**Kick-off: folding survey tricopter**

Survey, inspection and fire service crews carry their aircraft to site by pickup and on foot. They need a tricopter that lifts a proper camera, packs into one case and is ready to fly without tools. We plan 150 a year.

**Payload**
- 2.0 kg, carried at up to 2 g.
- It mounts on a 1/4-20 screw, with a 5 mm anti-turn pin 14 mm ahead of it.
- It takes 12 V and data through a 12-pole, A-coded M12 × 1 panel socket (IEC 61076-2-101).
- On the ground a payload 180 mm tall must fit under the mounting face.
- In flight the camera must see all round, so nothing may hang more than 25 mm below that face.

**Flight**
- No more than 6 kg with battery, without payload.
- 0.8 h of hover without payload, at about 600 W, from a six-cell 22.2 V pack. Crews already own the chargers.
- Full thrust of at least 1.5 times the loaded weight.
- Fully loaded touchdown at 0.7 m/s without damage.

**Transport**
- Folded, with propellers and battery fitted, it goes into a case space of 800 × 250 × 200 mm. Small loose parts may lie in a side pocket.
- Folding and unfolding need no tools.

**Environment**
- IP52, -10 to 50 °C.

**Cost**
- Build cost up to USD 6,000 without payload.
- All dedicated tooling together up to USD 8,000.

Choice of processes and suppliers is open. Please come back with a layout, the load cases behind it, and a plain statement of what is met, what is missed and what still has to be tested.

---

### What the brief turns into

Allowing 5.3 kg empty gives 7.3 kg loaded, or 23.9 N a rotor. Three cases size the structure:

- **Thrust:** 44 N a rotor, which is 3 × 44 / 71.6 = 1.8 times the loaded weight.
- **Touchdown:** 7.3 kg at 0.7 m/s is 1.8 J. If three feet share it over about 5.5 mm of give, each peaks near 220 N.
- **Payload at 2 g:** 39 N.

Touchdown rules the booms. A foot stands 163 mm outboard of the fold hinge, so it puts 220 × 0.163 = 36 N m into it. Full thrust gives 44 × 0.36 = 16 N m.

### Rotors and battery from 600 W

An empty hover needs 17.3 N a rotor. A 462 mm rotor then takes 112 W ideally, or 173 W at a figure of merit of 0.65. Three of them, at 87% motor and controller efficiency, draw about 600 W. A 400 mm rotor would need about 690 W. A much larger one won't stow: the folded blades already end only 10 mm behind the battery.

0.8 h at 600 W is 480 Wh. A 22 Ah pack holds 488 Wh and weighs 1,985 g. It has six cells and 22.2 V, as asked; its maker must still confirm that the crews' chargers suit its solid-state cells.

Loaded hover takes 280 W a rotor at about 3,930 rpm (taking a thrust coefficient of 0.10), so 0.68 N m. I specify direct-drive outrunners of 0.85 N m rated and 1.25 N m peak, with class H wire for 50 °C air.

### Choices that shape the aircraft

| Question | Chosen | Alternative | Why it loses |
|---|---|---|---|
| Yaw | Tail rotor tilts | Two coaxial tail rotors | The second motor, controller and blades weigh 255 g; a servo weighs 64 g. Its hub would hang 28 mm below the camera face all the time |
| Stowing front booms | Fold rearward, 120° | Fold forward | 884 mm long |
| Landing gear | Retracts along the booms | Fixed legs | In view, and 372 mm high in the case |
| Holding a leg down | Brace past centre | Servo alone | 220 N × 87 mm = 19 N m against a 0.83 N m mini servo |
| Booms | Aluminium tube | Carbon tube | Saves about 90 g that the mass limit doesn't need, at a higher price |
| Canopy | Vacuum-formed | Injection-moulded | The mould alone would overrun the tooling budget |

### Booms that fold by hand and stay put

The front booms leave the frame 30° ahead of sideways and fold back beside the tail boom. Their wires stay connected through the fold, so the motor leads need no field connector.

Each root block turns with a bronze bush on a 10 mm stainless sleeve. An M5 bolt draws both frame plates onto the sleeve's shoulders, so its tension doesn't clamp the moving block. A disc spring holds the block up against an acetal washer, the way thrust and landing push it, and follows wear and cold.

The 36 N m becomes a couple of 1.4 kN between the plates. On a 7 mm spigot with 1.5 mm of full contact that is about 130 MPa, against about 240 MPa yield for the 303 sleeve, which yields sooner than the 7075-T6 plates.

A spring button 20 mm from the hinge wedges into the lower plate at each end of the fold. Peak motor torque loads it with 1.25 / 0.020 = 63 N. A frame spacer stops the boom 0.6° past each latch position.

The tubes are 20 mm square with 1 mm walls. At touchdown, bare front tube sees about 43 MPa, ignoring the leg brackets' help. The tail tube sees 78 MPa at its clamp-pin holes: 220 N × 143 mm on 402 mm³. 6061-T6 yields at about 240 MPa, but the edges of the holes see two to three times the nominal stress, so their fatigue life over repeated landings has still to be worked out.

### Steering with the tail

The front rotors turn opposite ways, so one rotor's torque is left over. The tail cancels it at asin(0.68 / (23.9 × 0.4325)) = 3.8° of lean. The autopilot caps the lean at 25° either way, because at 40° the rotor's tips would dip about 75 mm below the camera face. At the cap the tail still turns the aircraft with 23.9 × sin 25° × 0.4325 = 4.4 N m, six times the torque left over. The yoke's wide cheek stops the cradle at 45°.

The thrust line crosses the tilt axis, so the servo carries none of it. The leaning motor's weight asks for under 0.1 N m, against 0.7 N m rated. Fast tilting adds a gyroscopic moment: 2 × 0.014 kg × (0.115 m)² × 628/s × 8/s = 1.9 N m on average, pulsing up to twice that with two blades. The two flanged ball bearings and the spindle take that.

### Legs out of the picture

A touchdown puts 19 N m / 43 mm = 440 N through the brace. Its two links stand 4 mm past centre against a stop pin, so the servo gears are bypassed. A spring holds them there. To lift the leg 69°, the servo breaks the knee outward. A leg of about 0.1 kg needs roughly 0.12 N m, against 0.3 N m rated, before the spring is counted. The servo must also pull the knee off its stop against that spring, and I still owe the sum for both together.

The brace stands about 10 mm to one side of the leg. That twists the leg with 4.4 N m at touchdown, the price of a flat, narrow linkage. This stays open: the stress in the leg plates, links and pins must be worked out before release, and if it is too high the leg needs a brace on both sides.

### Frame, payload and antenna

Two 2 mm plates, 24 mm apart, hold all three booms. The battery lies over the centre in a bent tray and slides in from behind. A ball-lock pin and a strap keep it there.

The payload's dovetail shoe slides into a receiver on four silicone dampers, and a knurled screw locks it.

The satellite receiver and compass stand on a tower, away from the power leads. With the tower on, the folded aircraft would be about 240 mm high, so it plugs in by spring contacts and one thumb screw.

### Making 150 a year

| Family | Material | Process | What it asks of the shape |
|---|---|---|---|
| Frame plates, leg plates, links, hub plates | 7075-T6 | Laser, pivots reamed | Flat, 2 or 4 mm |
| Battery tray | 5052-H32 | Laser, bent | 1.5 mm inside bends |
| Booms | 6061-T6 tube | Sawn, drilled | One straight section |
| Root blocks, motor mounts, yoke, cradle, payload mount | 6061-T6 | Milled | Open pockets, rounded corners |
| Hubs | 7075-T6 | Milled | Open steps |
| Spacers, posts | 6061-T6 | Turned | Round |
| Sleeves, pins, spindle, latch buttons | Stainless 303 | Turned | Round, run-outs at threads |
| Canopy | ABS, 1.5 mm | Vacuum-formed, trimmed | 3° draft on the skirt |
| Avionics cover, liners, lead clamps | PA12 | Printed | No tooling |
| Gaskets, glands, bulkheads | EPDM, foam | Laser or rule die | Flat |

Motors, blades, servos, controllers, autopilot, radio, battery and connectors are bought.

### Wires and water

Motor leads run inside the booms, with slack loops at the folds and the tail tilt. At the tilt, rubber glands clamp them on both sides of the joint. Foam bulkheads, meshes and a gland and bung in the tail boom are there to keep out dust and drips, which the IP52 test must show. The yaw servo has its own supply, so a jammed leg can't starve it. The battery connector can't be reversed.

### Building and servicing it

1. Build each boom with its motor and leg.
2. Screw the payload mount and spacers to the lower plate, then lay in the tail boom.
3. Lower the front booms onto their sleeves and close with the upper plate.
4. Fit the tray, electronics, canopy, cover and tower, then rotors and battery.

Six screws from below release the canopy.

### Check against the brief

| Target | Verdict |
|---|---|
| 2.0 kg payload at 2 g | To be tested |
| Payload screw, pin and socket | Met: 1/4-20 screw, 5 mm pin 14 mm ahead of it, 12-pole A-coded M12 × 1 socket with 12 V, CAN and Ethernet |
| 180 mm under the mount | Met: 217 mm |
| At most 25 mm below the mounting face in flight | Met with the lean capped at 25°: the tail rotor's tips, 231 mm out and 58 mm above the tilt axis, then dip 231 × sin 25° - 58 × cos 25° - 28 = 17 mm below it. At 40° they would dip about 75 mm. The next lowest piece is the yaw servo's plate, at 12 mm. The cap leaves sin 25° / sin 40° = 66% of the side thrust for yaw |
| At most 6 kg | Met without the parachute: 5.3 kg. With it, to be weighed |
| 0.8 h hover at 600 W | Missed with a landing reserve, and still to be tested: 488 / 600 = 0.81 h, on a fully drained pack. The autopilot lands at 20% charge, which leaves 0.65 h; 0.8 h then takes at least 480 / 0.8 = 600 Wh, or up to about 720 Wh with the parachute, in the same weight and size, a pack still to be found |
| Thrust 1.5 times loaded weight | To be tested: 1.8 worked, or 3 × 44 / 78.5 = 1.7 if the parachute brings it to 6 + 2 = 8 kg |
| Touchdown at 0.7 m/s | To be tested at 8 kg, where each foot peaks near 220 × √(8 / 7.3) = 230 N |
| 800 × 250 × 200 mm folded | Met without the parachute: about 718 × 200 × 168 mm, tower off. Room for the parachute must still be checked |
| No tools | Met for folding and unfolding: latch buttons, swinging blades and one thumb screw for the tower. Screwing a camera to its shoe takes a hex key, so crews do that before they set out |
| IP52, -10 to 50 °C | To be tested, with motor temperature on a thrust stand |
| USD 6,000 and USD 8,000 | Not costed: pieces, assembly and tooling must be priced for 150 a year. Aluminium booms, the formed canopy and printed or laser-cut pieces serve them |

The weak spots are the missing battery reserve at 0.8 h, a clear view that rests on the autopilot's lean cap, the one-sided brace, and three rotors with no spare: losing one loses the aircraft. It needs a parachute that stops the motors and fires by itself, within the 6 - 5.3 = 0.7 kg still free. Using all of that cuts the hover to 0.65 / (6 / 5.3)^1.5 = 0.54 h and raises the 600 Wh to about 720 Wh, and drop tests must show the least height it works from.

The model below has no parachute yet, and still has the 22 Ah pack. I won't release it before both are changed.

design.py (build123d, millimetres) builds the pieces and their assembly, and ends with product, the parts list, where each made piece names the folder of its shop programs. Its other words: bodies: what moves as one, the first standing still; joins: how the copies of a body hold; joints: a tree, each at 0 in the pose drawn; stops: copies that meet at the end of a range; loops: pins that close a linkage; springs: their two ends; cables: drawn only; order: each copy with the way it comes from, and how far; show: about six seconds of the product at work; yearly: how many are made in a year; spec: the ratings, loads, sizes and flows of such a product; drives: what moves each axis; tools: tool points with their payload; balances: it walks, flies, swims or balances. Part 1 of 4:

FILE: design.py
import math
from collections import defaultdict
from functools import cache

from build123d import *

# The origin lies under the centre of the motor circle and the nose points to -y. Heights are counted from the booms' centre plane.

# ---------------------------------------------------------------- layout
BOOM_HEIGHT = 245
MOTOR_R = 432.5
SWEEP = 30
PLATE = 2
M2_HOLE, M3_HOLE, M3_CLOSE, M5_CLOSE = 2.2, 3.4, 3.2, 5.2
LEAD_IN, CORNER_R = 0.4, 7
INSERT_D, INSERT_L, INSERT_HOLE_L = 4, 4, 5.5
INSERT_M4 = (5, 6)

# ---------------------------------------------------------------- booms (r runs out along a boom from the centre)
TUBE, TUBE_WALL = 20, 1
GAP = TUBE + 2 * PLATE
FLOOR, ROOF = -GAP / 2, GAP / 2 + PLATE
FRONT_TUBE = (105, 403)
TAIL_TUBE = (-78, 377)
PLUG, PLUG_L, PLUG_LEAD_IN, PLUG_BOLT, BOLT_Z = 17.7, 47, 0.8, 41, 5  # a 0.15 bond line in the tube
CHANNEL_W, CHANNEL_FLOOR, CHANNEL_R = 11, -5, 3.5
FLANGE_L, MOUNT_RAMP = 4, 4
MOUNT_D, MOUNT_FLOOR, MOUNT_POCKET_D, SHAFT_ROOM_D = 42, 4.5, 34, 9
MOUNT_CAP, CAP_SPIGOT, CAP_DRAIN_D = (40, 2), (MOUNT_POCKET_D + 0.1, 2.5), 3
YAW_LEAD_R, GROMMET_HOLE, CRUSH_D = 275, 10, 4.8  # the hole passes the servo lead's plug
INLINE_PLUG, INLINE_PLUG_R = (22, 8, 5), 316
PHASE_D, TREFOIL, TUBE_RUN_Z, TERMINAL = 3, [(-1.55, -0.9), (1.55, -0.9), (0, 1.8)], -1.25, (-21.5, 0, 5.7)  # a motor's three leads
BUNG_Y, BUNG_T, YAW_LANE = -60, 4, (5.5, 4)  # the tail boom is shut in front
DRAIN_Y, DRAIN_D, PLATE_DRAIN_D = -57, 3, 5  # and drains behind that, through the lower plate

# ---------------------------------------------------------------- boom folds
HINGE_R, FOLD = 72, 120
ROOT_H, ROOT_BOSS_D, TONGUE_L, ROOT_END_R = TUBE, 28, 28, 164.5
HINGE_D, HINGE_SPIGOT, HINGE_WASHER_D, HINGE_BUSH_D, BUSH_SETBACK, STOP_SLACK = 10, (7, PLATE - 0.2), 25, 12, 0.2, 0.25
DISC_SPRING, HINGE_SHIM, SPRING_WASHER_T = (10.2, 20, 0.5), (10.1, 16, 0.2), 1  # DIN 2093 C 20 on a DIN 988 shim, under an acetal washer
DISC_FITTED = (GAP - ROOT_H) / 2 - SPRING_WASHER_T - HINGE_SHIM[2]
BUTTON_R, BUTTON_D, BUTTON_NOSE_D, BUTTON_NOSE_L, BUTTON_STROKE, BUTTON_BORE_TOP = 20, 12, 10, 3, 3.5, 7
BUTTON_CUP_D, BUTTON_CUP_FLOOR, BUTTON_TOP = 8.5, -9.5, BUTTON_BORE_TOP - BUTTON_STROKE
BUTTON_TAPER, BUTTON_TAKE_UP, BUTTON_GROOVE_D, RETAINER_Z, RETAINER_L = 7, 1.5, 10.3, -1.5, 4
BUTTON_STEM, BUTTON_PAD, LATCH_SLOT_W, LATCH_SLOT_END = (4, 3), (8, 2), 4.4, 4  # the stem runs in a slot from one latch hole to the other
BUTTON_GROOVE = (RETAINER_Z - 1.5 - BUTTON_STROKE, RETAINER_Z + 1.5 + BUTTON_TAKE_UP)
LATCH_SPRING_D, LATCH_WIRE, LATCH_COILS, LATCH_FREE = 8, 0.8, 7, 25
LATCH_FITTED = BUTTON_BORE_TOP - BUTTON_CUP_FLOOR
WAY_D, WAY_BORE, WAY_Z, WINDOW_X, WINDOW_L = 9.5, 9, -2.5, 22.5, 16
LINER_WALL, LINER_PLAY, LINER_FLANGE, LINER_OPENING, TUBE_LINER_L = 0.8, 0.1, 1, (10, 7.6), 6
RUNNING, PRESS = 0.05, 0.03

# ---------------------------------------------------------------- canopy, cover and lamp
WALL, EDGE_R, RIM, RIM_R = 1.5, 3, FLOOR - PLATE, 3
DRAFT = 3  # of the skirt, about the lamp's height
NOSE_Y, NOSE_FLAT, NOSE_R, BODY_HALF, CHEEK_Y = -248, 34, 90, 85, -188
SKIRT_END_Y, WAIST_Y, REAR_Y, REAR_HALF = -66, -60, 55, 64
CANOPY_TOP = 102
CHIN, CHEEK, SHOULDER, BROW = (32, NOSE_Y, 22), (BODY_HALF, -188, 23), (58.5, -179, 55), (46, -110, CANOPY_TOP)
FACETS = [(CHIN, (0, *CHIN[1:]), BROW), (CHIN, SHOULDER, BROW), (CHIN, CHEEK, SHOULDER), (BROW, (0, *BROW[1:]), (0, 0, CANOPY_TOP))]
REAR_FACETS = [((BODY_HALF, WAIST_Y, CHEEK[2]), (REAR_HALF, REAR_Y, CHEEK[2]), (52, REAR_Y, 70)),
               ((0, 37, CANOPY_TOP), (1, 37, CANOPY_TOP), (0, REAR_Y, 89))]
LEDGE_FACET, FLANK_FACET = (CHEEK, SHOULDER, (CHEEK[0], 0, CHEEK[2])), (SHOULDER, BROW, (50, 0, CANOPY_TOP))
VENT_Y, VENT_SILL, VENT_TOP, VENT_W, VENT_SILL_W, VENT_LEAN, RAMP_FOOT = -147, 70, 80, 33, 25, 8, (-184, 59)
BLOCK, BLOCK_REACH, BLOCK_YS, BLOCK_ALONG = (10, 12, 6.5), 5.5, (-178, -96), 66
LAMP, LAMP_Z, LAMP_SCREW_X, LAMP_LEAD_D, GASKET_T, GASKET_SQUEEZE, GASKET_RIM = (66, 17.5, 4), 2, 25, 6, 1.5, 0.3, 1.5
LAMP_SEAT, LAMP_SINK, GASKET_GRIP_D = GASKET_T - GASKET_SQUEEZE, 1.5, 2.8
COVER_BASE, COVER_TOP, COVER_Y, COVER_H, COVER_R, COVER_EAR_Y, COVER_EAR_T = (70, 120), (66, 108), -35, 24, 8, 65, 2.5
SEAL_T, SEAL_SQUEEZE, EAR_W, EAR_STOP_D, HEAD_POCKET = 2, 0.6, 10, 6, (6.6, 2)
COVER_Z = CANOPY_TOP + SEAL_T - SEAL_SQUEEZE
COAMING, COAMING_H, HATCH = (65, 115, 8), 3, (59, 109, 5.5)
MESH_T, VENT_MESH_RIM, OUTLET_MESH_RIM = 0.5, 1.2, 3
BULKHEAD_T, BULKHEAD_SQUEEZE, FRONT_BULKHEAD_Y, REAR_BULKHEAD_Y = 5, 0.5, -67, 46  # their rear faces
BULKHEAD_EDGE = [(63.5, ROOF, 0), (63, 28.5, 0), (46.5, 94, 2)]
WHIP_AT, WHIP_D, WHIP_HOLE, WHIP_H, WHIP_FOOT = (39.5, -60), 3, 3.2, 22, 3.5

# ---------------------------------------------------------------- centre frame
SPACER_D, SPACER_THREAD_L, FRONT_SPACER, REAR_SPACER = 8, 9.5, (60, -80), (30, 37)
LOWER_HALF, UPPER_HALF = BODY_HALF - WALL + 0.2, BODY_HALF - WALL - 1.2
LOWER_EDGE = [(LOWER_HALF, -132, 0), (LOWER_HALF, -52, 10), (76, -24, 12), (37, 2, 15), (37, 103, 6)]  # x, y, radius; clear of the folded legs' leads
LOWER_WINDOWS, LOWER_WINDOW, AIR_OUTLET_AT, AIR_OUTLET = [(0, 0), (0, 58)], (30, 40, 6), (28, -90), (20, 5)
CLAMP_W, CLAMP_T, CLAMP_R, CLAMP_JAW, CLAMP_BOLT_X, CLAMP_SLIT, CLAMP_YS = 38, 10, 3, TUBE + 0.1, 14.5, 0.6, (-68, 92)
CLAMP_PIN, CLAMP_PIN_SEAT, CLAMP_PIN_HOLE = (3, 6), 2.98, 3.1
POST_X, POST_YS, POST_D, POST_THREAD_L, DECK_Z = 43.5, (-80, 20), 6, 9, 85.5
TRAY_T, TRAY_W, TRAY_YS, TRAY_SIDE, TRAY_STOP_W, TRAY_NOSE, TRAY_BEND_R = 1.5, 80, (-87.5, 119), 19, 40, 8, 1.5
TRAY_WINDOWS, TRAY_WINDOW, PAD_T = [(0, -34), (0, 12), (0, 58)], (52, 36, 8), 3
UPPER_EDGE = [(66, TRAY_YS[0], 6), (UPPER_HALF, -76, 6), (UPPER_HALF, -49, 10), (REAR_HALF, REAR_Y, 4), (TRAY_W / 2 + 6, REAR_Y + 4, 4),
              (TRAY_W / 2 + 6, 112, 6)]
CORRIDOR_X, PHASES_D, LEG_LEAD_Z, SIDE_LANE = 27, 6.8, 5, (20.4, 4)  # where the leads run between the plates
DECK_RIM, DECK_WAIST, DECK_WINDOW, PAD, PAD_Y, PAD_HOLE_D = 4, 26, (30, 62, 8), (74, 188, 5), 15, 8
DECK_PAD, DECK_PAD_Y = (60, 14, 3), -75
BATTERY, BATTERY_Y, BATTERY_R = (76, 195, 65), 12, 4
BATTERY_Z = ROOF + TRAY_T + PAD_T
STRAP_Y, STRAP_W, STRAP_T = 75, 20, 1.2
GATE_PIN_D, GATE_PIN_RISE, GATE_HANDLE, LANYARD_AT = 5, 12, (10, 18), (-43, 98)
GATE_PIN_Y = BATTERY_Y + (BATTERY[1] + GATE_PIN_D) / 2 + 0.5
SOCKET_AT, SOCKET, POLE_PITCH, HOLDER_WALL, HOLDER_L, HOLDER_SCREW_YS = (49.5, 39), (12, 24, 25), 13, 1.8, 16, (-4, 4)  # a pair of AS150
POLE_SLEEVE, POLE_PIN, POLE_PLAY, POLE_GRIP = (10, 12), (7, 10), 0.2, 0.04
SOCKET_Z = ROOF + 6 + SOCKET[2] / 2

# ---------------------------------------------------------------- payload mount
RECEIVER, RECEIVER_TOP = (62, 64, 9), FLOOR - PLATE - 3
DOVETAIL_W, DOVETAIL_H, DOVETAIL_ANGLE, SHOE_L, SHOE_PLAY = 38, 6, 60, 50, 0.15
MOUTH_FLARE, SHOE_EASE, SHOE_CHAMFER = (1.5, 8), (2, 6), 1.5  # lead-ins: so much a side over such a length
DAMPER_SPOTS = [(x, y) for x in (-25.5, 25.5) for y in (-24, 24)]
DAMPER_D, DAMPER_NECK, DAMPER_RIM = 10, 8, 3
TRIPOD_D, TRIPOD_PITCH, TRIPOD_PROUD, TRIPOD_PIN, TRIPOD_PIN_Y = 6.35, 1.27, 4.5, (5, 8), -14  # ISO 1222: a 1/4-20 screw and a pin against turning
TRIPOD_HEAD, TRIPOD_RECESS, TRIPOD_NECK_D, TRIPOD_PIN_SEAT, TRIPOD_PIN_PROUD = (12, 3.5), (12.5, 4), 4.6, 4.98, 3.5
SHOE_H, SHOE_LOCK_Z, SHOE_LOCK_D, SHOE_LOCK_L, SHOE_KNOB, SHOE_STOP_Y = 8, -5.2, 4, 35, (9, 12), SHOE_L / 2 + 1.7
RECEIVER_R, SHOE_LAND_X, SHOE_NOTCH = 5, DOVETAIL_W / 2 - 0.5, (13, 4.4)
PLUNGER_AT, PLUNGER, PLUNGER_BALL_D, PLUNGER_STROKE, DIMPLE_D = (10, 8), (4, 9), 2.5, 0.8, 2.5
DIMPLES = [PLUNGER_AT, (-PLUNGER_AT[0], -PLUNGER_AT[1])]
SHOE_TOP = RECEIVER_TOP + DOVETAIL_H - RECEIVER[2]
SHOE_LOCK_TIP = (DOVETAIL_W - SHOE_NOTCH[0] + SHOE_NOTCH[1] - math.sqrt(SHOE_NOTCH[1]**2 - SHOE_LOCK_D**2)) / 2  # it bears on the notch's round end

# ---------------------------------------------------------------- electronics
ESC, ESC_XS, ESC_Y, ESC_SCREW_Y = (24, 48, 11), (29, -29, 0), -124, 16
RADIO, RADIO_AT, RADIO_SCREW_Y = (30, 64, 14), (-62, -136), 24
SENSOR, SENSOR_AT, SENSOR_SCREW_Y = (22, 34, 12), (60, -146), 11
ID_MODULE, ID_AT, ID_BODY_Y, ID_ANTENNA_D, ID_TIP = (14, 30, 8), (28, 96), -11, 6, -35
PAYLOAD_JACK_AT, PAYLOAD_JACK_L, JACK_HEX, JACK_FLANGE_T, JACK_NUT_T = (58, -108), 18, 19, 2.5, 3
JACK_BODY, JACK_FLAT, JACK_TAIL_D = (16, 10), 0.9, 13  # M16 x 1.5 with a flat
JACK_MOUTH, JACK_INSERT_D, JACK_KEYWAY = (12, 10), 8.1, (1.5, 0.8)  # IEC 61076-2-101: M12 x 1 female, A-coded
PILOT, PILOT_Y, PILOT_CUBE, PILOT_H = (45, 95, 17), -32.5, 38, 35
TAPE, TAPE_YS = (40, 12, 1), (PILOT_Y - 40, PILOT_Y + 40)
PILOT_Z = DECK_Z + PLATE + TAPE[2]
BOARD, BOARD_Y, BOARD_CORNER, STANDOFF_H = (96, 64, 1.6), -203, (8, 11), 7
BOARD_HOLES = [(-43, 27), (43, 27), (-35, -25), (35, -25)]
BOARD_Z = FLOOR + STANDOFF_H
XT60_PITCH, XT60_H, LEAD_HOLE = 7.2, 20, 4.5
JST_PITCH = {"XH": 2.5, "PH": 2}
JST_HEADER = {"XH": (4.9, 5.75, 7), "PH": (3.9, 4.5, 6)}  # length beyond the end pins, width, height
JST_PLUG = {"XH": (3.3, 4.1, 10), "PH": (2.8, 3.4, 8)}  # likewise, when mated
JST_PIECE = {"XH": "Signal plug", "PH": "Small plug"}
BUS_PADS = {"plus": (41, 14), "minus": (41, 1)}
POWER_PLUGS = {name: (x, 25) for name, x in zip(("right", "left", "tail"), ESC_XS)}
SIGNAL_PLUGS = {  # JST series, pins, x, y, turn; radio, pilot, lamp and payload each have a plug that no other lead has
    "left leg": ("XH", 3, -40, 14, 0), "left esc": ("XH", 3, -28.8, 14, 0), "tail leg": ("XH", 3, -17.6, 14, 0), "tail esc": ("XH", 3, -6.4, 14, 0),
    "yaw": ("XH", 3, 4.8, 14, 0), "right esc": ("XH", 3, 16, 14, 0), "right leg": ("XH", 3, 27.2, 14, 0), "commands": ("XH", 9, -43, -4, 90),
    "radio": ("PH", 3, -24, -26, 0), "pilot": ("PH", 4, -2, -26, 0), "lamp": ("PH", 2, 8.5, -26, 0), "payload": ("XH", 2, 22, -26, 0)}

# ---------------------------------------------------------------- antenna tower
TOWER_Y, TOWER_Z = -60, COVER_Z + COVER_H
TOWER_BASE, TOWER_POST_H = (64, 48), 36
TOWER_FRONT, TOWER_BACK = (13.5, -9), (19, 9)
MAST_D, MAST_TOP_D, MAST_FOOT_D, MAST_BORE, MAST_RISE = 12, 11, 10, 7, 20
MAST_L = 2 * PLATE + TOWER_POST_H + MAST_RISE
COLLAR_D, COLLAR_H, COLLAR_FLANGE = 17, 5, (21, 1.5)
DISC_D, DISC_RIM, DISC_H, DISC_FOOT_D = 54, (3.5, 10.5), 13.5, 26
KEY_W, KEY_H, KEY_SLOT, SPIGOT_D, SPIGOT_L = 2.4, 2, 2.5, MAST_BORE - 2 * RUNNING, 6  # keys clock base, plug and compass to the mast
CONTACT_D, CONTACT_L, CONTACT_PCD, CONTACT_PIN, CONTACT_FLANGE = 10, 4.5, 3.2, (1, 0.8), (12, 1)  # the tower plugs in by four spring pins
CONTACT_NOSE_L, CONTACT_FLAT, CONTACT_LEAD_IN = 2.4, 0.8, 0.6
THUMB_AT, THUMB_D, THUMB_H, THUMB_L, THUMB_THREAD = (23, -15), 16, 6, 11.5, 4
THUMB_RELIEF = (3, (THUMB_L + PLATE + 0.1) / 2)  # unscrewed, the thread hangs under the base
THUMB_INSERT_Z = PLATE - THUMB_RELIEF[1]

# ---------------------------------------------------------------- motors and rotors
MOTOR_D, MOTOR_H, MOTOR_RING, MOTOR_PCD, MOTOR_SHAFT_D = 46, 34.5, (9.5, 26), 25, 4
STATOR_D, STATOR_Z, SLOTS, MAGNETS, MOTOR_BEARING_ZS = 41, (10, 26), 24, 28, (1.5, 23)
TOOTH_W, SLOT_SPAN, SLOT_MOUTH, COIL_SPAN, COIL_GAP, END_TURNS = 1.8, (10.5, 19.7), 1.4, (11, 19.3), 0.5, 2
AIR_GAP, MAGNET_T, MAGNET_W, MAGNET_SEAT = 0.2, 1.2, 3.5, 0.2
MOTOR_RATED, MOTOR_PEAK = 0.85, 1.25  # N m: lasting in the rotor's wash, and for 10 s at the controller's current limit
BASE_VENTS, BASE_WINDOW, BASE_WINDOW_Z, BASE_NOTCH = 8, (7, 2.6), 5.5, (8, 1.5)
MOTOR_SCREWS = [(MOTOR_PCD / 2 * math.cos(a), MOTOR_PCD / 2 * math.sin(a)) for a in map(math.radians, range(45, 360, 90))]
HUB_D, HUB_H, HUB_ARM_W, HUB_ARM_T, HUB_SCREW_X, HUB_STOP = 21, 10, 12, 3, 6, (19, 7)
HUB_BORE = MOTOR_SHAFT_D + 0.03  # on the motor's 4 mm pilot
BLADE_PIVOT, BLADE_ROOT_D, BLADE_ROOT_T, BLADE_WASHER = 26, 13, 5.4, (4.1, 9, 0.5)
SHOULDER_D, SHOULDER_L, SHOULDER_THREAD_L, SHOULDER_HEAD = 4, HUB_H + PLATE, 7, (7, 3)
WASHER_M3, WASHER_M5, WAVE_WASHER_M4 = (3.2, 7, 0.5), (5.3, 10, 1), (4.3, 9, 0.5)
BLADE_Z = HUB_H - BLADE_WASHER[2] - BLADE_ROOT_T / 2
ROTOR_D, ROTOR_PITCH, BLADE_FOLD = 462, 150, 99
BLADE_ROWS = [  # radius, chord, thickness, share of the helix angle, rise of the chord line
    (30, 11, 4.6, 0, 0), (38, 14, 4.6, 0.3, 0.3), (48, 25, 4.4, 0.8, 1.2), (62, 37, 4, 1.05, 2), (80, 42, 3.6, 1.12, 2.2), (105, 41, 3.2, 1.15, 2),
    (140, 35, 2.6, 1.15, 1.4), (175, 28, 2, 1.12, 0.5), (205, 20, 1.5, 1.1, -0.5), (222, 13, 1.1, 1, -1.1), (ROTOR_D / 2, 5, 0.7, 1, -1.5)]
STOWED_OUTER, STOWED_INNER = 98, 89  # the two blades of a folded rotor, from their hub
ROTOR_TURNS = {"right": -26, "left": 32, "tail": -59}  # the hubs against their booms

# ---------------------------------------------------------------- tail tilt (x from the tail motor's axis)
TILT, TILT_RANGE, TILT_STOP = 5, 25, 45  # the autopilot caps the lean at this range, to keep the rotor out of the camera's view
CRADLE_UNDER, CRADLE_TOP, CRADLE_NOSE, CRADLE_NOSE_W = 13.5, 18.5, -28.5, 17
LUG_X, LUG_T, LUG_R = 18, 5, 10
BEARING_D, BEARING_BORE, BEARING_W, BEARING_RACE_D, BEARING_FLANGE = 13, 6, 5, 8.2, (15, 1.1)  # F686-2RS
BEARING_SEAT, SHIM_D, BALL_THREAD_L = BEARING_D - 0.01, 8.5, 5.5
SHIM_T, CHEEK_T, CHEEK_TOP, REAR_CHEEK_W, SERVO_PLATE_T, SERVO_PLATE_BAR = 0.5, 4, 5.5, 16, 3, 10
CHEEK_X = LUG_X + BEARING_FLANGE[1] + SHIM_T
STOP_CHEEK_W = 2 * (CRADLE_UNDER - CHEEK_TOP * math.cos(math.radians(TILT_STOP))) / math.sin(math.radians(TILT_STOP))
NOTCH_END, NECK_UNDER, SPINE_Z = -29, -12, (-17, -11.5)
GLAND, GLAND_SQUEEZE, LEAD_SQUEEZE, GLAND_PRESS = (CHANNEL_W, TUBE / 2 - TUBE_WALL - CHANNEL_FLOOR, 5), 0.5, 0.15, 1  # rubber blocks on the leads
YOKE_SHOULDER, YOKE_FLANGE_L, YOKE_END = TAIL_TUBE[1] + SERVO_PLATE_T - MOTOR_R, GLAND[2], CHEEK_X + CHEEK_T
GRIP_T, GRIP_WALL, GRIP_HOLE, GRIP_RIM, GRIP_THREAD_L = 3, 2, 2.4, 3, 6.5  # the clamps on them
ELBOW_R, ELBOW_WAY, ELBOW_WALL, LEAD_LOOP = 11, (6.6, 10), 1.2, (46, 10)  # the guide that turns the leads out into their loop
YOKE_GRIP_SCREWS = [(YOKE_SHOULDER + YOKE_FLANGE_L / 2, side * (TUBE + CHANNEL_W) / 4) for side in (1, -1)]
CRADLE_GRIP_SCREWS = [(side * 10, 27.5) for side in (1, -1)]
SPINDLE_HEAD, SPINDLE_THREAD_L, SPINDLE_RELIEF, THICK_WASHER = (8, 4), 8, (3, 1.5), (4.3, 12, 1.6)  # DIN 7349 M4
SPINDLE_L = YOKE_END - NOTCH_END  # the nut seats on its shoulder, and can't pinch the cheeks
YAW_SERVO, YAW_SHAFT, YAW_HOLES, YAW_Y, YAW_CRANK, BALL_D, BALL_RISE = (40.5, 20, 38), 10, (48, 10), -24.5, 16, 4.8, 4  # standard servo
YAW_SUNK, YAW_TAB, YAW_BOSS, YAW_HORN_FACE = 29, 2.5, 10.5, CRADLE_NOSE - 2 * BALL_RISE - YOKE_SHOULDER

# ---------------------------------------------------------------- legs (on a boom: r, height; on a leg: down it, outward; layers: out from the boom's middle)
SPLAY, LIFT = 21, 69
LEG_PIVOT, BRACE_PIVOT, SPRING_ANCHOR = Vector(148, -24), Vector(209.5, -6.5), Vector(206, 4)
BRACKET_BOLTS = [Vector(122, BOLT_Z), Vector(160, BOLT_Z)]
BRACKET_ENDS, BRACKET_UNDER, BRACKET_EAR, BRACKET_GUSSET = (116, 215), -12.5, 7, 6.5
BRACKET_SLOTS = [((137, 0), 16, 5), ((184, 0), 22, 5), ((151, -13), 7, 2.5)]
LEG_GAP, STRUT_N, STRUT_W, STRUT_BOLT_U, STRUT_PITCH, STRUT_STEPS, STRUT_HOLE_D = 4, 5, 9, 111, 6.6, 9, 3
STRUT_BOLTS = [Vector(STRUT_BOLT_U + k * STRUT_STEPS * STRUT_PITCH, STRUT_N) for k in range(3)]
THIGH, THIGH_WINDOW = [(-8, 4.5, 4), (-9, -8, 5), (8, -14, 20), (59, -14, 4), (69, -3, 20)], [(54, 7, 0.8), (58.5, 2.2, 0.8), (70, 6.5, 0.8)]
HIP_U, STRUT_START, FOOT_W, FOOT_TOP, FOOT_T = 7, 88, 10, 4.8, 5
LEG_BRACE_PIN, LEG_SERVO_AXIS = Vector(56, -2), Vector(19.5, 0)
OVER_CENTRE, LINK_W, LINK_EYE_D, LINK_CRANK, LINK_SPRING, STOP_PIN_ALONG, STOP_EYE_D = 4, 8, 10, 16.4, 22, 9, 9
LINK_T, STOP_PIN_D, STOP_GUSSET = 4, 7, 12
LINK_L = math.hypot((LEG_PIVOT + LEG_BRACE_PIN.rotate(Axis.Z, SPLAY - 90) - BRACE_PIVOT).length / 2, OVER_CENTRE)
HORN_L, ROD_L, ROD_W, ROD_EYE_D = 24.5, 38, 4, 7
PIVOT_D, LEG_AXLE_D, LEG_BUSH_D, LEG_BUSH_FLANGE_D, LEG_END_PLAY, LEG_SPACER_D = 5, 7, 9, 11, 0.15, 6
LINK_COLLAR, ROD_COLLAR, ROD_PIN_D, BARREL_L, BIG_WASHER, SMALL_WASHER = (9, 1), (5, 1.5), 3.5, PLATE + 0.2, (11, 0.8), (5, 0.3)
LEG_FACE = LEG_GAP / 2 + PLATE
BRACKET_FACE = TUBE / 2 + PLATE
LOWER_LINK_W, UPPER_LINK_W, ROD_LAYER = BRACKET_FACE - LINK_T, BRACKET_FACE + LINK_COLLAR[1], BRACKET_FACE + ROD_COLLAR[1]
LINK_BARREL_L, BRACE_COLLAR_L = LINK_T + 0.2, LOWER_LINK_W - LEG_FACE
HORN_LAYER = ROD_LAYER + PLATE + ROD_COLLAR[1]
POST_TIP, POST_NECK, LOCK_WIRE, ANCHOR_CLEAR_D = 23.7, (3.6, 1.2), 0.8, 2.5
CLIP_T, CLIP_DROP, CLIP_RISE, SERVO_LEAD_D = 1, 7, 3, 2.4
SPLINE_D, SPLINE_TEETH, SPLINE_L = 5.9, 25, 3  # 25T servo spline
LEG_SERVO, LEG_SERVO_SHAFT, LEG_SERVO_HOLES, LEG_SERVO_SUNK = (29, 13, 25.5), 7.5, 35.6, 20  # mini servo
LEG_SERVO_TAB, LEG_SERVO_BOSS, LEG_HORN_FACE = 1.5, 8, HORN_LAYER + PLATE - LEG_FACE
LEG_SERVO_MIDDLE = LEG_SERVO_AXIS + Vector(LEG_SERVO_SHAFT, 0)

UP = (Align.CENTER, Align.CENTER, Align.MIN)
DOWN = (Align.CENTER, Align.CENTER, Align.MAX)
BOOM_ANGLES = {"right": -SWEEP, "left": 180 + SWEEP, "tail": 90}
FRONT_SIDE = {"right": -1, "left": 1, "tail": -1}  # the side of each boom that carries the leg's linkage


# ================================================================ geometry
def turned(point, degrees):
    return Vector(point).rotate(Axis.Z, degrees)


def heading(way):
    return math.degrees(math.atan2(way.Y, way.X))


def both_sides(spots):
    return [(side * x, y) for x, y in spots for side in (1, -1)]


def block_spot(on_skin, turn, z):
    """The screw of a fixing block that is glued inside the canopy's skirt."""
    inset = (z - LAMP_Z) * math.tan(math.radians(DRAFT)) + WALL / math.cos(math.radians(DRAFT)) + BLOCK_REACH
    return tuple(Vector(on_skin) - turned((inset, 0), turn))[:2]


def meet(a, reach_a, b, reach_b, side):
    """Where a link from a and a link from b join, to the left (1) or right (-1) of the line between them."""
    span, way = (b - a).length, (b - a).normalized()
    along = (span**2 + reach_a**2 - reach_b**2) / (2 * span)
    return a + way * along + turned(way, 90) * (side * math.sqrt(reach_a**2 - along**2))


def linkage(lift):
    """The leg's angle and its pins. Right down, the knee stands past centre; it breaks outward to lift the leg."""
    angle = SPLAY - 90 + lift
    brace, servo = LEG_PIVOT + turned(LEG_BRACE_PIN, angle), LEG_PIVOT + turned(LEG_SERVO_AXIS, angle)
    knee = meet(brace, LINK_L, BRACE_PIVOT, LINK_L, -1 if lift else 1)
    crank = brace + (knee - brace) * (LINK_CRANK / LINK_L)
    tip = meet(servo, HORN_L, crank, ROD_L, 1)
    post = BRACE_PIVOT + (knee - BRACE_PIVOT) * (LINK_SPRING / LINK_L)
    return dict(angle=angle, brace=brace, servo=servo, knee=knee, crank=crank, tip=tip, post=post, horn=heading(tip - servo) - angle)


LOCKED = linkage(0)
HORN_TRAVEL = LOCKED["horn"] - linkage(LIFT)["horn"]
KNEE_BEND = heading(LOCKED["brace"] - LOCKED["knee"]) - heading(LOCKED["knee"] - BRACE_PIVOT)
STOP_PIN = Vector(LINK_L, 0) + turned((STOP_PIN_ALONG, (LINK_W + STOP_PIN_D) / 2), KNEE_BEND)
HINGE = turned((HINGE_R, 0), -SWEEP)
STOP_OFFSET = (TUBE + SPACER_D) / 2 + STOP_SLACK
STOP_POST = HINGE + Vector(STOP_OFFSET, -STOP_OFFSET * math.tan(math.radians(FOLD / 2)))  # meets the open boom, and the folded boom's tongue
OVER_TRAVEL = round(math.degrees(STOP_SLACK / (HINGE.Y - STOP_POST.Y)), 2)  # the boom swings past each latch hole before it meets the post
LATCH_HOLES = [tuple(HINGE + turned((-BUTTON_R, 0), angle - SWEEP))[:2] for angle in (0, FOLD)]
CLAMP_BOLTS = both_sides([(CLAMP_BOLT_X, y) for y in CLAMP_YS])
POST_SPOTS = both_sides([(POST_X, y) for y in POST_YS])
STOP_SPOTS = both_sides([(STOP_POST.X, STOP_POST.Y)])
FRONT_SPACERS, REAR_SPACERS, CLAMP_SPOTS = both_sides([FRONT_SPACER]), both_sides([REAR_SPACER]), [(0, y) for y in CLAMP_YS]
HINGE_SPOTS = both_sides([(HINGE.X, HINGE.Y)])
TOWER_SPOTS = both_sides([TOWER_FRONT, TOWER_BACK])
WAIST_ANGLE = math.degrees(math.atan2(BODY_HALF - REAR_HALF, REAR_Y - WAIST_Y))
NOSE_BLOCKS = [block_spot((BODY_HALF, y), 0, FLOOR) for y in BLOCK_YS]
REAR_BLOCKS = [block_spot(Vector(BODY_HALF, WAIST_Y) + turned((0, BLOCK_ALONG), WAIST_ANGLE), WAIST_ANGLE, ROOF)]
COVER_EARS = [(0, COVER_Y + side * COVER_EAR_Y) for side in (1, -1)]
NOSE = Pos(0, NOSE_Y, LAMP_Z) * Rot(90 - DRAFT, 0, 0)
VENT_WALL = Plane((0, VENT_Y, VENT_SILL), z_dir=(0, math.cos(math.radians(VENT_LEAN)), -math.sin(math.radians(VENT_LEAN))), x_dir=(-1, 0, 0))
HOLDER_SCREWS = [(SOCKET_AT[0], SOCKET_AT[1] + y) for y in HOLDER_SCREW_YS]
UNIT_SCREWS = [(x, y + side * step) for x, y, step in [*((x, ESC_Y, ESC_SCREW_Y) for x in ESC_XS), (*RADIO_AT, RADIO_SCREW_Y),
                                                       (*SENSOR_AT, SENSOR_SCREW_Y)] for side in (1, -1)]
STANDOFF_SPOTS = [(x, BOARD_Y + y) for x, y in BOARD_HOLES]
LEG_SERVO_SCREWS = [LEG_SERVO_MIDDLE + Vector(side * LEG_SERVO_HOLES / 2, 0) for side in (1, -1)]
YAW_SCREWS = [(YAW_SHAFT + a * YAW_HOLES[0] / 2, b * YAW_HOLES[1] / 2) for a in (1, -1) for b in (1, -1)]


def outline(corners):
    """A face through corners (x, y, radius), given anticlockwise."""
    with BuildSketch() as face:
        Polygon(*[corner[:2] for corner in corners], align=None)
        for x, y, radius in corners:
            if radius:
                fillet(face.vertices().sort_by_distance((x, y, 0))[0], radius)
    return face.sketch


def symmetric(half):
    return outline([*half, *[(-x, y, radius) for x, y, radius in reversed(half)]])


def profile(points):
    """The half section of a round piece, through (radius, z)."""
    with BuildSketch(Plane.XZ) as face:
        Polygon(*points, align=None)
    return face.sketch


def rims(part, diameter, axis=None, at=None):
    """The round edges of one diameter; with axis and at, only those at these places along it."""
    edges = [e for e in part.edges().filter_by(GeomType.CIRCLE) if abs(e.radius - diameter / 2) < 1e-4]
    return [e for e in edges if axis is None or any(abs(e.arc_center.dot(axis.direction) - spot) < 1e-4 for spot in at)]


def bushing(steps, bore, edge=0.3):
    """A turned bush of (diameter, length) steps, from z = 0 up, with its ends broken."""
    with BuildPart() as bush:
        z = 0
        for diameter, length in steps:
            with Locations((0, 0, z)):
                Cylinder(diameter / 2, length, align=UP)
            z += length
        if edge:
            chamfer(rims(bush, steps[0][0], Axis.Z, [0]) + rims(bush, steps[-1][0], Axis.Z, [z]), edge)
        Hole(bore / 2)
    return bush.part


def d_shape(across, flat=CONTACT_FLAT):
    """A circle with a flat toward the nose."""
    with BuildSketch() as shape:
        Circle(across / 2)
        with Locations((0, -across / 2)):
            Rectangle(across, 2 * flat, mode=Mode.SUBTRACT)
    return shape.sketch


def trefoil():
    """The hole in a soft piece that closes on a motor's three leads."""
    with BuildSketch() as hole:
        with Locations((0, 0), *TREFOIL):
            Circle(PHASE_D / 2 - LEAD_SQUEEZE)
    return hole.sketch


def nose_plan(inset, rear):
    """The nose seen from above, so far inside the canopy's skin, and on to the corners of rear."""
    with BuildSketch() as plan:
        with BuildLine():
            Line((0, NOSE_Y), (NOSE_FLAT, NOSE_Y))
            RadiusArc((NOSE_FLAT, NOSE_Y), (BODY_HALF, CHEEK_Y), -NOSE_R)
            Polyline((BODY_HALF, CHEEK_Y), *rear, (0, rear[-1][1]))
            mirror(about=Plane.YZ)
        make_face()
        offset(amount=-inset, kind=Kind.INTERSECTION)
    return plan.sketch


# ================================================================ standard parts
HEADS = {("ISO7380", 3): (5.7, 1.65, 2), ("ISO7380", 5): (9.5, 2.75, 3), ("ISO4762", 2): (3.8, 2, 1.5), ("ISO4762", 3): (5.5, 3, 2.5)}
NUTS = {3: (5.5, 2.4, 4), 4: (7, 3.2, 5), 5: (8, 4.7, 6.2)}


@cache
def make_screw(standard, d, length):
    across, high, key = HEADS[standard, d]
    with BuildPart() as screw:
        with BuildSketch(Plane.XZ):
            with BuildLine():
                Polyline((0.2 * across, high), (0, high), (0, -length), (0.38 * d, -length), (d / 2, 0.12 * d - length), (d / 2, 0),
                         (across / 2, 0), (across / 2, 0.15 * high))
                if standard == "ISO7380":
                    RadiusArc((across / 2, 0.15 * high), (0.2 * across, high), -0.6 * across)
                else:
                    Polyline((across / 2, 0.15 * high), (across / 2, 0.9 * high), (0.45 * across, high), (0.2 * across, high))
            make_face()
        revolve(axis=Axis.Z)
        with BuildSketch(Plane.XY.offset(0.4 * high)):
            RegularPolygon(key / 2, 6, major_radius=False)
        extrude(amount=high, mode=Mode.SUBTRACT)
    return screw.part


@cache
def make_lock_nut(d):
    flats, hexagon, high = NUTS[d]
    with BuildPart() as nut:
        with BuildSketch():
            RegularPolygon(flats / 2, 6, major_radius=False)
        extrude(amount=hexagon)
        with Locations((0, 0, hexagon)):
            Cone(0.47 * flats, 0.4 * flats, high - hexagon, align=UP)
        Hole(d / 2)
    return nut.part


@cache
def make_washer(bore, across, thick):
    return bushing([(across, thick)], bore, 0)


@cache
def make_dowel(d, length):
    with BuildPart() as dowel:
        Cylinder(d / 2, length, align=UP)
        chamfer(dowel.edges().filter_by(GeomType.CIRCLE), d / 10)
    return dowel.part


@cache
def make_insert(d, across, length):
    with BuildPart() as insert:
        Cylinder(across / 2, length, align=DOWN)
        Hole(d / 2)
    return insert.part


@cache
def make_set_screw(d, length):
    with BuildPart() as screw:
        Cylinder(d / 2, length, align=DOWN)
        chamfer(screw.edges().sort_by(Axis.Z)[0], 0.12 * d)
        with BuildSketch():
            RegularPolygon(d / 4, 6, major_radius=False)
        extrude(amount=-d / 2, mode=Mode.SUBTRACT)
    return screw.part


@cache
def make_grommet():
    return bushing([(GROMMET_HOLE + 3, 0.8), (GROMMET_HOLE, TUBE_WALL), (GROMMET_HOLE + 3, 0.8)], 2.8, 0)


# ================================================================ centre frame
def latch_slots():
    """The ways of both latch stems; each runs out into its two latch holes."""
    short = math.degrees(LATCH_SLOT_END / BUTTON_R)
    with BuildSketch() as slots:
        with BuildLine(mode=Mode.PRIVATE):
            way = CenterArc(HINGE, BUTTON_R, 180 - SWEEP + short, FOLD - 2 * short)
        SlotArc(way, LATCH_SLOT_W)
        mirror(about=Plane.YZ)
    return slots.sketch


@cache
def make_lower_plate():
    with BuildPart() as plate:
        with BuildSketch():
            add(nose_plan(BODY_HALF - LOWER_HALF, [(BODY_HALF, SKIRT_END_Y)]))
            add(symmetric(LOWER_EDGE))
            with Locations(*both_sides([AIR_OUTLET_AT])):
                SlotOverall(*AIR_OUTLET, mode=Mode.SUBTRACT)
            with Locations(*LOWER_WINDOWS):
                RectangleRounded(*LOWER_WINDOW, mode=Mode.SUBTRACT)
            add(latch_slots(), mode=Mode.SUBTRACT)
            with Locations(PAYLOAD_JACK_AT):
                add(d_shape(JACK_BODY[0] + 0.3, JACK_FLAT), mode=Mode.SUBTRACT)
        extrude(amount=PLATE)
        with Locations(*CLAMP_BOLTS, *FRONT_SPACERS, *REAR_SPACERS, *UNIT_SCREWS, *STANDOFF_SPOTS, *both_sides(NOSE_BLOCKS)):
            Hole(M3_HOLE / 2)
        for spots, d in ((HINGE_SPOTS, HINGE_SPIGOT[0]), (both_sides(LATCH_HOLES), BUTTON_NOSE_D), (STOP_SPOTS + CLAMP_SPOTS, M3_CLOSE),
                         (DAMPER_SPOTS, DAMPER_NECK + 0.2), ([ID_AT], ID_ANTENNA_D + 0.6), ([(0, DRAIN_Y)], PLATE_DRAIN_D)):
            with Locations(*spots):
                Hole(d / 2)
    return plate.part


@cache
def make_upper_plate():
    with BuildPart() as plate:
        with BuildSketch():
            add(symmetric(UPPER_EDGE))
            with Locations(*both_sides([(TRAY_W / 2 + 1, STRAP_Y)])):
                RectangleRounded(3, STRAP_W + 1, 1, mode=Mode.SUBTRACT)
            with Locations(*TRAY_WINDOWS):
                RectangleRounded(*TRAY_WINDOW, mode=Mode.SUBTRACT)
        extrude(amount=PLATE)
        with Locations(*CLAMP_BOLTS, *POST_SPOTS, *FRONT_SPACERS, *REAR_SPACERS, *HOLDER_SCREWS, *both_sides(REAR_BLOCKS)):
            Hole(M3_HOLE / 2)
        for spots, d in ((HINGE_SPOTS, HINGE_SPIGOT[0]), (STOP_SPOTS + CLAMP_SPOTS, M3_CLOSE), ([LANYARD_AT], M2_HOLE)):
            with Locations(*spots):
                Hole(d / 2)
    return plate.part


def tapped_post(length, across=POST_D, thread=POST_THREAD_L):
    with BuildPart() as post:
        Cylinder(across / 2, length, align=UP)
        chamfer(post.edges().filter_by(GeomType.CIRCLE), 0.3)
        with Locations(Plane.XY.offset(length), Plane(origin=(0, 0, 0), z_dir=(0, 0, -1))):
            Cylinder(1.5, thread, align=DOWN, mode=Mode.SUBTRACT)
            Cylinder(1.25, thread + 2.5, align=DOWN, mode=Mode.SUBTRACT)
    return post.part


@cache
def make_frame_spacer():
    return tapped_post(GAP, SPACER_D, SPACER_THREAD_L)


@cache
def make_deck_post():
    return tapped_post(DECK_Z - ROOF)

@cache
def make_deck():
    (front, back), ear = POST_YS, POST_X + DECK_RIM
    with BuildPart() as deck:
        with BuildSketch():
            add(symmetric([(ear, front - 5, 4), (ear, front + 6, 4), (DECK_WAIST, front + 22, 8), (DECK_WAIST, back - 22, 8), (ear, back - 6, 4),
                           (ear, back + 5, 4)]))
            with Locations((0, PILOT_Y)):
                RectangleRounded(*DECK_WINDOW, mode=Mode.SUBTRACT)
        extrude(amount=PLATE)
        with Locations(*POST_SPOTS):
            Hole(M3_HOLE / 2)
    return deck.part


@cache
def make_tail_clamp():
    with BuildPart() as clamp:
        with BuildSketch(Plane.XY.offset(CLAMP_SLIT / 2)):
            RectangleRounded(CLAMP_W, CLAMP_T, CLAMP_R)
        extrude(amount=(GAP - CLAMP_SLIT) / 2)
        Box(CLAMP_JAW, CLAMP_T, TUBE, mode=Mode.SUBTRACT)
        chamfer([e for e in clamp.edges().filter_by(Axis.Y).group_by(Axis.Z)[0] if abs(e.center().X) < CLAMP_BOLT_X], LEAD_IN)
        with Locations((CLAMP_BOLT_X, 0), (-CLAMP_BOLT_X, 0)):
            Hole(M3_HOLE / 2)
        Hole(CLAMP_PIN_SEAT / 2)
    return clamp.part


@cache
def make_battery_tray():
    front, back = TRAY_YS
    outer = TRAY_BEND_R + TRAY_T
    with BuildPart() as tray:
        with BuildSketch(Plane.XZ.offset(-back)):
            add(outline([(-TRAY_W / 2, 0, outer), (TRAY_W / 2, 0, outer), (TRAY_W / 2, TRAY_SIDE, 0), (TRAY_W / 2 - TRAY_T, TRAY_SIDE, 0),
                         (TRAY_W / 2 - TRAY_T, TRAY_T, TRAY_BEND_R),
                         (TRAY_T - TRAY_W / 2, TRAY_T, TRAY_BEND_R), (TRAY_T - TRAY_W / 2, TRAY_SIDE, 0), (-TRAY_W / 2, TRAY_SIDE, 0)]))
        extrude(amount=back - front - TRAY_NOSE)
        with BuildSketch(Plane.YZ):
            add(outline([(front, 0, outer), (front + TRAY_NOSE, 0, 0), (front + TRAY_NOSE, TRAY_T, 0), (front + TRAY_T, TRAY_T, TRAY_BEND_R),
                         (front + TRAY_T, TRAY_SIDE, 0), (front, TRAY_SIDE, 0)]))
        extrude(amount=TRAY_STOP_W / 2, both=True)
        with BuildSketch():
            with Locations(*TRAY_WINDOWS):
                RectangleRounded(*TRAY_WINDOW)
        extrude(amount=TRAY_T, mode=Mode.SUBTRACT)
        with Locations(*CLAMP_BOLTS, *REAR_SPACERS):
            Hole(M3_HOLE / 2)
        with Locations(Plane.YZ), Locations((GATE_PIN_Y, GATE_PIN_RISE)):
            Hole(M5_CLOSE / 2)
    return tray.part


@cache
def make_battery_pad():
    with BuildPart() as pad:
        with BuildSketch():
            with Locations((0, PAD_Y)):
                RectangleRounded(*PAD)
        extrude(amount=PAD_T)
        with Locations(*CLAMP_BOLTS, *REAR_SPACERS):
            Hole(PAD_HOLE_D / 2)
    return pad.part


@cache
def make_deck_pad():  # it holds the battery's front down
    wide, long, thick = DECK_PAD
    with BuildPart() as pad:
        with BuildSketch():
            RectangleRounded(wide, long, 3)
        extrude(amount=thick)
    return pad.part


@cache
def make_battery():
    with BuildPart() as battery:
        Box(*BATTERY, align=UP)
        fillet(battery.edges(), BATTERY_R)
    return battery.part


@cache
def make_gate_pin():  # a ball-lock pin across the tray, behind the battery
    across, long = GATE_HANDLE
    with BuildPart() as pin:
        Cylinder((GATE_PIN_D - RUNNING) / 2, TRAY_W + 6, align=DOWN)
        chamfer(pin.edges().sort_by(Axis.Z)[0], 1)
        Cylinder(across / 2, long, align=UP)
        Cylinder(across / 4, long + 3, align=UP)
        with Locations((0, 0, long / 2)):
            Torus(across / 2 + 4, 5, mode=Mode.SUBTRACT)
        with Locations((0, 2, -TRAY_W - 0.9), (0, -2, -TRAY_W - 0.9)):
            Sphere(1)
    return pin.part


@cache
def make_strap():
    low, high = GAP / 2, BATTERY_Z + BATTERY[2]
    with BuildPart() as strap:
        with BuildSketch(Plane.XZ):
            for grow, mode in ((STRAP_T, Mode.ADD), (0, Mode.SUBTRACT)):
                add(symmetric([(TRAY_W / 2 + grow, low - grow, grow), (TRAY_W / 2 + grow, ROOF + TRAY_SIDE, 0),
                               (BATTERY[0] / 2 + grow + 0.1, high + grow, BATTERY_R + grow)]), mode=mode)
        extrude(amount=STRAP_W / 2, both=True)
    return strap.part


def holder_section(inset=0):
    """It stands against the tray's side."""
    wide, _, high = SOCKET
    outer, inner = wide / 2 + HOLDER_WALL - inset, TRAY_W / 2 + 0.2 - SOCKET_AT[0] + inset
    top = SOCKET_Z - ROOF + high / 2 + HOLDER_WALL - inset
    return outline([(inner, 0, 0), (outer, 0, 0), (outer, top, outer), (inner, top, 1)])


@cache
def make_socket_holder():
    wide, _, high = SOCKET
    with BuildPart() as holder:
        with BuildSketch(Plane.XZ):
            add(holder_section())
            with Locations((0, SOCKET_Z - ROOF)):
                SlotOverall(high + 0.3, wide + 0.3, rotation=90, mode=Mode.SUBTRACT)
        extrude(amount=HOLDER_L / 2, both=True)
        with Locations(*[(0, y) for y in HOLDER_SCREW_YS]):
            Cylinder(INSERT_D / 2, 8, align=UP, mode=Mode.SUBTRACT)
    return holder.part


@cache
def make_battery_connector():
    """One male and one female pole, with the mating face on y = 0. Turned round, sleeve meets sleeve, and no contact touches."""
    (wide, long, high), (sleeve, deep), (pin, pin_l) = SOCKET, POLE_SLEEVE, POLE_PIN
    with BuildPart() as half:
        with BuildSketch(Plane.XZ):
            SlotOverall(high, wide, rotation=90)
        extrude(amount=-long)
        with Locations(Plane.XZ), Locations((0, -POLE_PITCH / 2)):  # the female contact lies back in a sleeve
            Cylinder((sleeve - POLE_PLAY) / 2, deep - POLE_PLAY, align=UP)
            Cylinder(pin / 2, deep, align=UP, mode=Mode.SUBTRACT)
        with Locations(Plane.XZ), Locations((0, POLE_PITCH / 2, -deep)):  # the split pin stands in a cup
            Cylinder(sleeve / 2, deep, align=UP, mode=Mode.SUBTRACT)
            Cylinder((pin + POLE_GRIP) / 2, pin_l, align=UP)
        chamfer(rims(half, sleeve - POLE_PLAY, Axis.Y, [POLE_PLAY - deep]) + rims(half, pin + POLE_GRIP, Axis.Y, [deep - pin_l]), LEAD_IN)
        with Locations(*[(side * wide / 2, y, 0) for side in (1, -1) for y in (14, 17, 20)]):
            Box(1, 1.5, POLE_PITCH, mode=Mode.SUBTRACT)
    return half.part


@cache
def make_front_bulkhead():  # it shuts the gap between the plates, from the tail clamp to the skirt
    start, end, draft = CLAMP_W / 2, BODY_HALF - WALL + BULKHEAD_SQUEEZE, math.tan(math.radians(DRAFT))
    high = GAP / 2 + BULKHEAD_SQUEEZE
    with BuildPart() as bulkhead:
        with BuildSketch():
            Polygon((start, FLOOR), (end + (LAMP_Z - FLOOR) * draft, FLOOR), (end + (LAMP_Z - high) * draft, high), (start, high), align=None)
            for z, d in ((WAY_Z, PHASES_D), (LEG_LEAD_Z, SERVO_LEAD_D)):
                with Locations((CORRIDOR_X, z)):
                    Circle(d / 2, mode=Mode.SUBTRACT)
            with Locations((CORRIDOR_X, high)):  # the leads are laid in through this slit
                Rectangle(0.6, 2 * (high - WAY_Z), mode=Mode.SUBTRACT)
            with Locations((start, SIDE_LANE[1])):
                SlotCenterToCenter(2 * (SIDE_LANE[0] - start), SERVO_LEAD_D, mode=Mode.SUBTRACT)
        extrude(amount=BULKHEAD_T)
    return bulkhead.part


@cache
def make_rear_bulkhead():  # it shuts the canopy's rear, round the battery and its socket
    with BuildPart() as bulkhead:
        with BuildSketch():
            add(symmetric(BULKHEAD_EDGE))
            add(symmetric([(TRAY_W / 2, 0, 0), (TRAY_W / 2, ROOF + TRAY_SIDE, 0), (BATTERY[0] / 2 - BULKHEAD_SQUEEZE, ROOF + TRAY_SIDE, 0),
                           (BATTERY[0] / 2 - BULKHEAD_SQUEEZE, BATTERY_Z + BATTERY[2] - BULKHEAD_SQUEEZE, BATTERY_R)]), mode=Mode.SUBTRACT)
            with Locations((SOCKET_AT[0], ROOF)):
                add(holder_section(BULKHEAD_SQUEEZE), mode=Mode.SUBTRACT)
            with Locations((TRAY_W / 2, ROOF)):
                Rectangle(4, 2 * TRAY_SIDE, mode=Mode.SUBTRACT)
        extrude(amount=BULKHEAD_T)
    return bulkhead.part


@cache
def make_outlet_mesh():
    with BuildPart() as mesh:
        with BuildSketch():
            SlotOverall(*[size + 2 * OUTLET_MESH_RIM for size in AIR_OUTLET])
        extrude(amount=MESH_T)
    return mesh.part


# ================================================================ payload mount
def shoe_flank(side, past):
    """A flank on the wide face, from the front to the rear and on past both eased ends."""
    half, (ease, run) = DOVETAIL_W / 2 - SHOE_PLAY, SHOE_EASE
    front = [(half - ease * (1 + past / run), -SHOE_L / 2 - past), (half, run - SHOE_L / 2)]
    return [(side * x, y) for x, y in (*front, *[(x, -y) for x, y in reversed(front)])]


def mouth_flank(side, ahead, behind):
    """The line of the slot's flared mouth, from ahead of the receiver to behind the flare's end."""
    flare, run = MOUTH_FLARE
    return [(side * (DOVETAIL_W / 2 - flare * along / run), along + run - RECEIVER[1] / 2) for along in (-run - ahead, behind)]


def dovetail(depth, high, right, left):
    """A dovetail between two flanks, with its wide face at z = -depth."""
    with BuildPart() as wedge:
        with BuildSketch(Plane((0, 0, -depth), x_dir=(-1, 0, 0), z_dir=(0, 0, -1))):
            Polygon(*right, *reversed(left), align=None)
        extrude(amount=high, taper=90 - DOVETAIL_ANGLE)
    return wedge.part


@cache
def make_receiver():
    wide, long, thick = RECEIVER
    with BuildPart() as receiver:
        with BuildSketch():
            RectangleRounded(wide, long, RECEIVER_R)
        extrude(amount=-thick)
        for flanks in ([[(side * DOVETAIL_W / 2, -long), (side * DOVETAIL_W / 2, long)] for side in (1, -1)],
                       [mouth_flank(side, 10, 10) for side in (1, -1)]):
            add(dovetail(thick - DOVETAIL_H, DOVETAIL_H, *flanks), mode=Mode.SUBTRACT)
        with Locations(*DAMPER_SPOTS, (0, SHOE_STOP_Y)):
            Hole(1.5)
        with Locations(PLUNGER_AT):
            Hole(PLUNGER[0] / 2)
        with Locations(Plane.YZ.offset(wide / 2)), Locations((0, SHOE_LOCK_Z)):
            Cylinder(SHOE_LOCK_D / 2, wide / 2, align=DOWN, mode=Mode.SUBTRACT)
    return receiver.part


@cache
def make_shoe():  # it goes in and locks either way round
    with BuildPart() as shoe:
        Box(2 * SHOE_LAND_X, SHOE_L, SHOE_H, align=DOWN)
        chamfer(shoe.edges().filter_by(Axis.X).group_by(Axis.Z)[-1], SHOE_CHAMFER)
        add(dovetail(0, SHOE_H, shoe_flank(1, 8), shoe_flank(-1, 8)), mode=Mode.INTERSECT)
        with BuildSketch():  # notches for the lock screw
            with Locations((DOVETAIL_W / 2, 0), (-DOVETAIL_W / 2, 0)):
                SlotOverall(*SHOE_NOTCH)
        extrude(amount=-SHOE_H, mode=Mode.SUBTRACT)
        CounterBoreHole(TRIPOD_D / 2, TRIPOD_RECESS[0] / 2, TRIPOD_RECESS[1])
        with Locations((0, TRIPOD_PIN_Y)):
            Hole(TRIPOD_PIN_SEAT / 2)
        with Locations(*DIMPLES):
            Cone(0, DIMPLE_D / 2, DIMPLE_D / 2, align=DOWN, mode=Mode.SUBTRACT)
    return shoe.part


@cache
def make_camera_screw():  # its neck turns freely in the shoe's thread, which keeps it
    (across, high), neck = TRIPOD_HEAD, SHOE_H - TRIPOD_RECESS[1] + 0.5
    tip = TRIPOD_RECESS[1] - SHOE_H - TRIPOD_PROUD
    with BuildPart() as screw:
        revolve(profile([(0, tip), (TRIPOD_D / 2 - 0.6, tip), (TRIPOD_D / 2, tip + 0.6), (TRIPOD_D / 2, -neck), (TRIPOD_NECK_D / 2, -neck),
                         (TRIPOD_NECK_D / 2, 0), (across / 2, 0), (across / 2, high - 0.4), (across / 2 - 0.4, high), (0, high)]), Axis.Z)
        with BuildSketch(Plane.XY.offset(high)):
            RegularPolygon(2, 6, major_radius=False)
        extrude(amount=-2.5, mode=Mode.SUBTRACT)
    return screw.part


@cache
def make_plunger():
    across, long = PLUNGER
    with BuildPart() as body:
        Cylinder(across / 2, long, align=UP)
        Cylinder(PLUNGER_BALL_D / 2, long - 3, align=UP, mode=Mode.SUBTRACT)
        with BuildSketch(Plane.XY.offset(long)):
            RegularPolygon(1, 6, major_radius=False)
        extrude(amount=-2, mode=Mode.SUBTRACT)
    return body.part


@cache
def make_plunger_ball():
    with BuildPart() as ball:
        Sphere(PLUNGER_BALL_D / 2)
    return ball.part


@cache
def make_damper():  # its steel sleeve, which the screw clamps, is drawn in one with the rubber
    return bushing([(DAMPER_D, DAMPER_RIM), (DAMPER_NECK, PLATE), (DAMPER_D, DAMPER_RIM)], M3_CLOSE, 0.6)


@cache
def make_lock_screw():
    across, long = SHOE_KNOB
    with BuildPart() as screw:
        with BuildSketch():
            Circle(across / 2)
            with PolarLocations(across / 2 + 0.2, 16):
                Circle(0.6, mode=Mode.SUBTRACT)
        extrude(amount=long)
        Cylinder(SHOE_LOCK_D / 2, SHOE_LOCK_L, align=DOWN)
    return screw.part


# ================================================================ electronics
@cache
def make_esc():
    wide, long, high = ESC
    with BuildPart() as esc:
        with BuildSketch():
            RectangleRounded(wide, long, 2)
        extrude(amount=high)
        with Locations((0, 0, high)), GridLocations(3, 0, 7, 1):
            Box(1.5, long - 10, 4, mode=Mode.SUBTRACT)
        with Locations((0, ESC_SCREW_Y), (0, -ESC_SCREW_Y)):
            Cylinder(1.5, 5, align=UP, mode=Mode.SUBTRACT)
    return esc.part


@cache
def make_radio():
    wide, long, high = RADIO
    with BuildPart() as radio:
        with BuildSketch():
            RectangleRounded(wide, long, 3)
        extrude(amount=high)
        with Locations((0, -6, high)), GridLocations(3.5, 0, 7, 1):
            Box(1.8, 36, 4, mode=Mode.SUBTRACT)
        with Locations((-7, long / 2 - 8, high)):  # the second antenna
            Cylinder(3, 28, align=UP)
        fillet(radio.edges().group_by(Axis.Z)[-1], 2)
        with Locations((0, RADIO_SCREW_Y), (0, -RADIO_SCREW_Y)):
            Cylinder(1.5, 5, align=UP, mode=Mode.SUBTRACT)
    return radio.part


@cache
def make_current_sensor():
    with BuildPart() as sensor:
        Box(*SENSOR, align=UP)
        fillet(sensor.edges().filter_by(Axis.Y), 2)
        with Locations((0, SENSOR_SCREW_Y), (0, -SENSOR_SCREW_Y)):
            Cylinder(1.5, 5, align=UP, mode=Mode.SUBTRACT)
    return sensor.part


@cache
def make_id_module():
    with BuildPart() as module:
        with Locations((0, ID_BODY_Y)):
            Box(*ID_MODULE, align=UP)
        Cylinder(ID_ANTENNA_D / 2, FLOOR - ID_TIP, align=DOWN)
        fillet(module.edges().group_by(Axis.Z)[0], 2)
    return module.part


@cache
def make_payload_jack():  # the O-ring under its flange is drawn in one with it
    (body, body_l), (mouth, deep), (key_w, key_deep) = JACK_BODY, JACK_MOUTH, JACK_KEYWAY
    with BuildPart() as jack:
        with BuildSketch():
            RegularPolygon(JACK_HEX / 2, 6, major_radius=False)
        extrude(amount=-JACK_FLANGE_T)
        extrude(d_shape(body, JACK_FLAT), amount=body_l)
        Cylinder(JACK_TAIL_D / 2, PAYLOAD_JACK_L, align=UP)
        with BuildSketch(Plane.XY.offset(-JACK_FLANGE_T)):  # the coupling thread, round the insert with its keyway and twelve contacts
            Circle(mouth / 2)
            Circle(JACK_INSERT_D / 2, mode=Mode.SUBTRACT)
            with Locations((0, JACK_INSERT_D / 2)):
                Rectangle(key_w, 2 * key_deep)
            for radius, count in ((1.1, 3), (2.7, 9)):
                with PolarLocations(radius, count, start_angle=-90):
                    Circle(0.35)
        extrude(amount=deep, mode=Mode.SUBTRACT)
    return jack.part


@cache
def make_jack_nut():
    with BuildPart() as nut:
        with BuildSketch():
            RegularPolygon(JACK_HEX / 2, 6, major_radius=False)
        extrude(amount=JACK_NUT_T)
        Hole(JACK_BODY[0] / 2)
    return nut.part
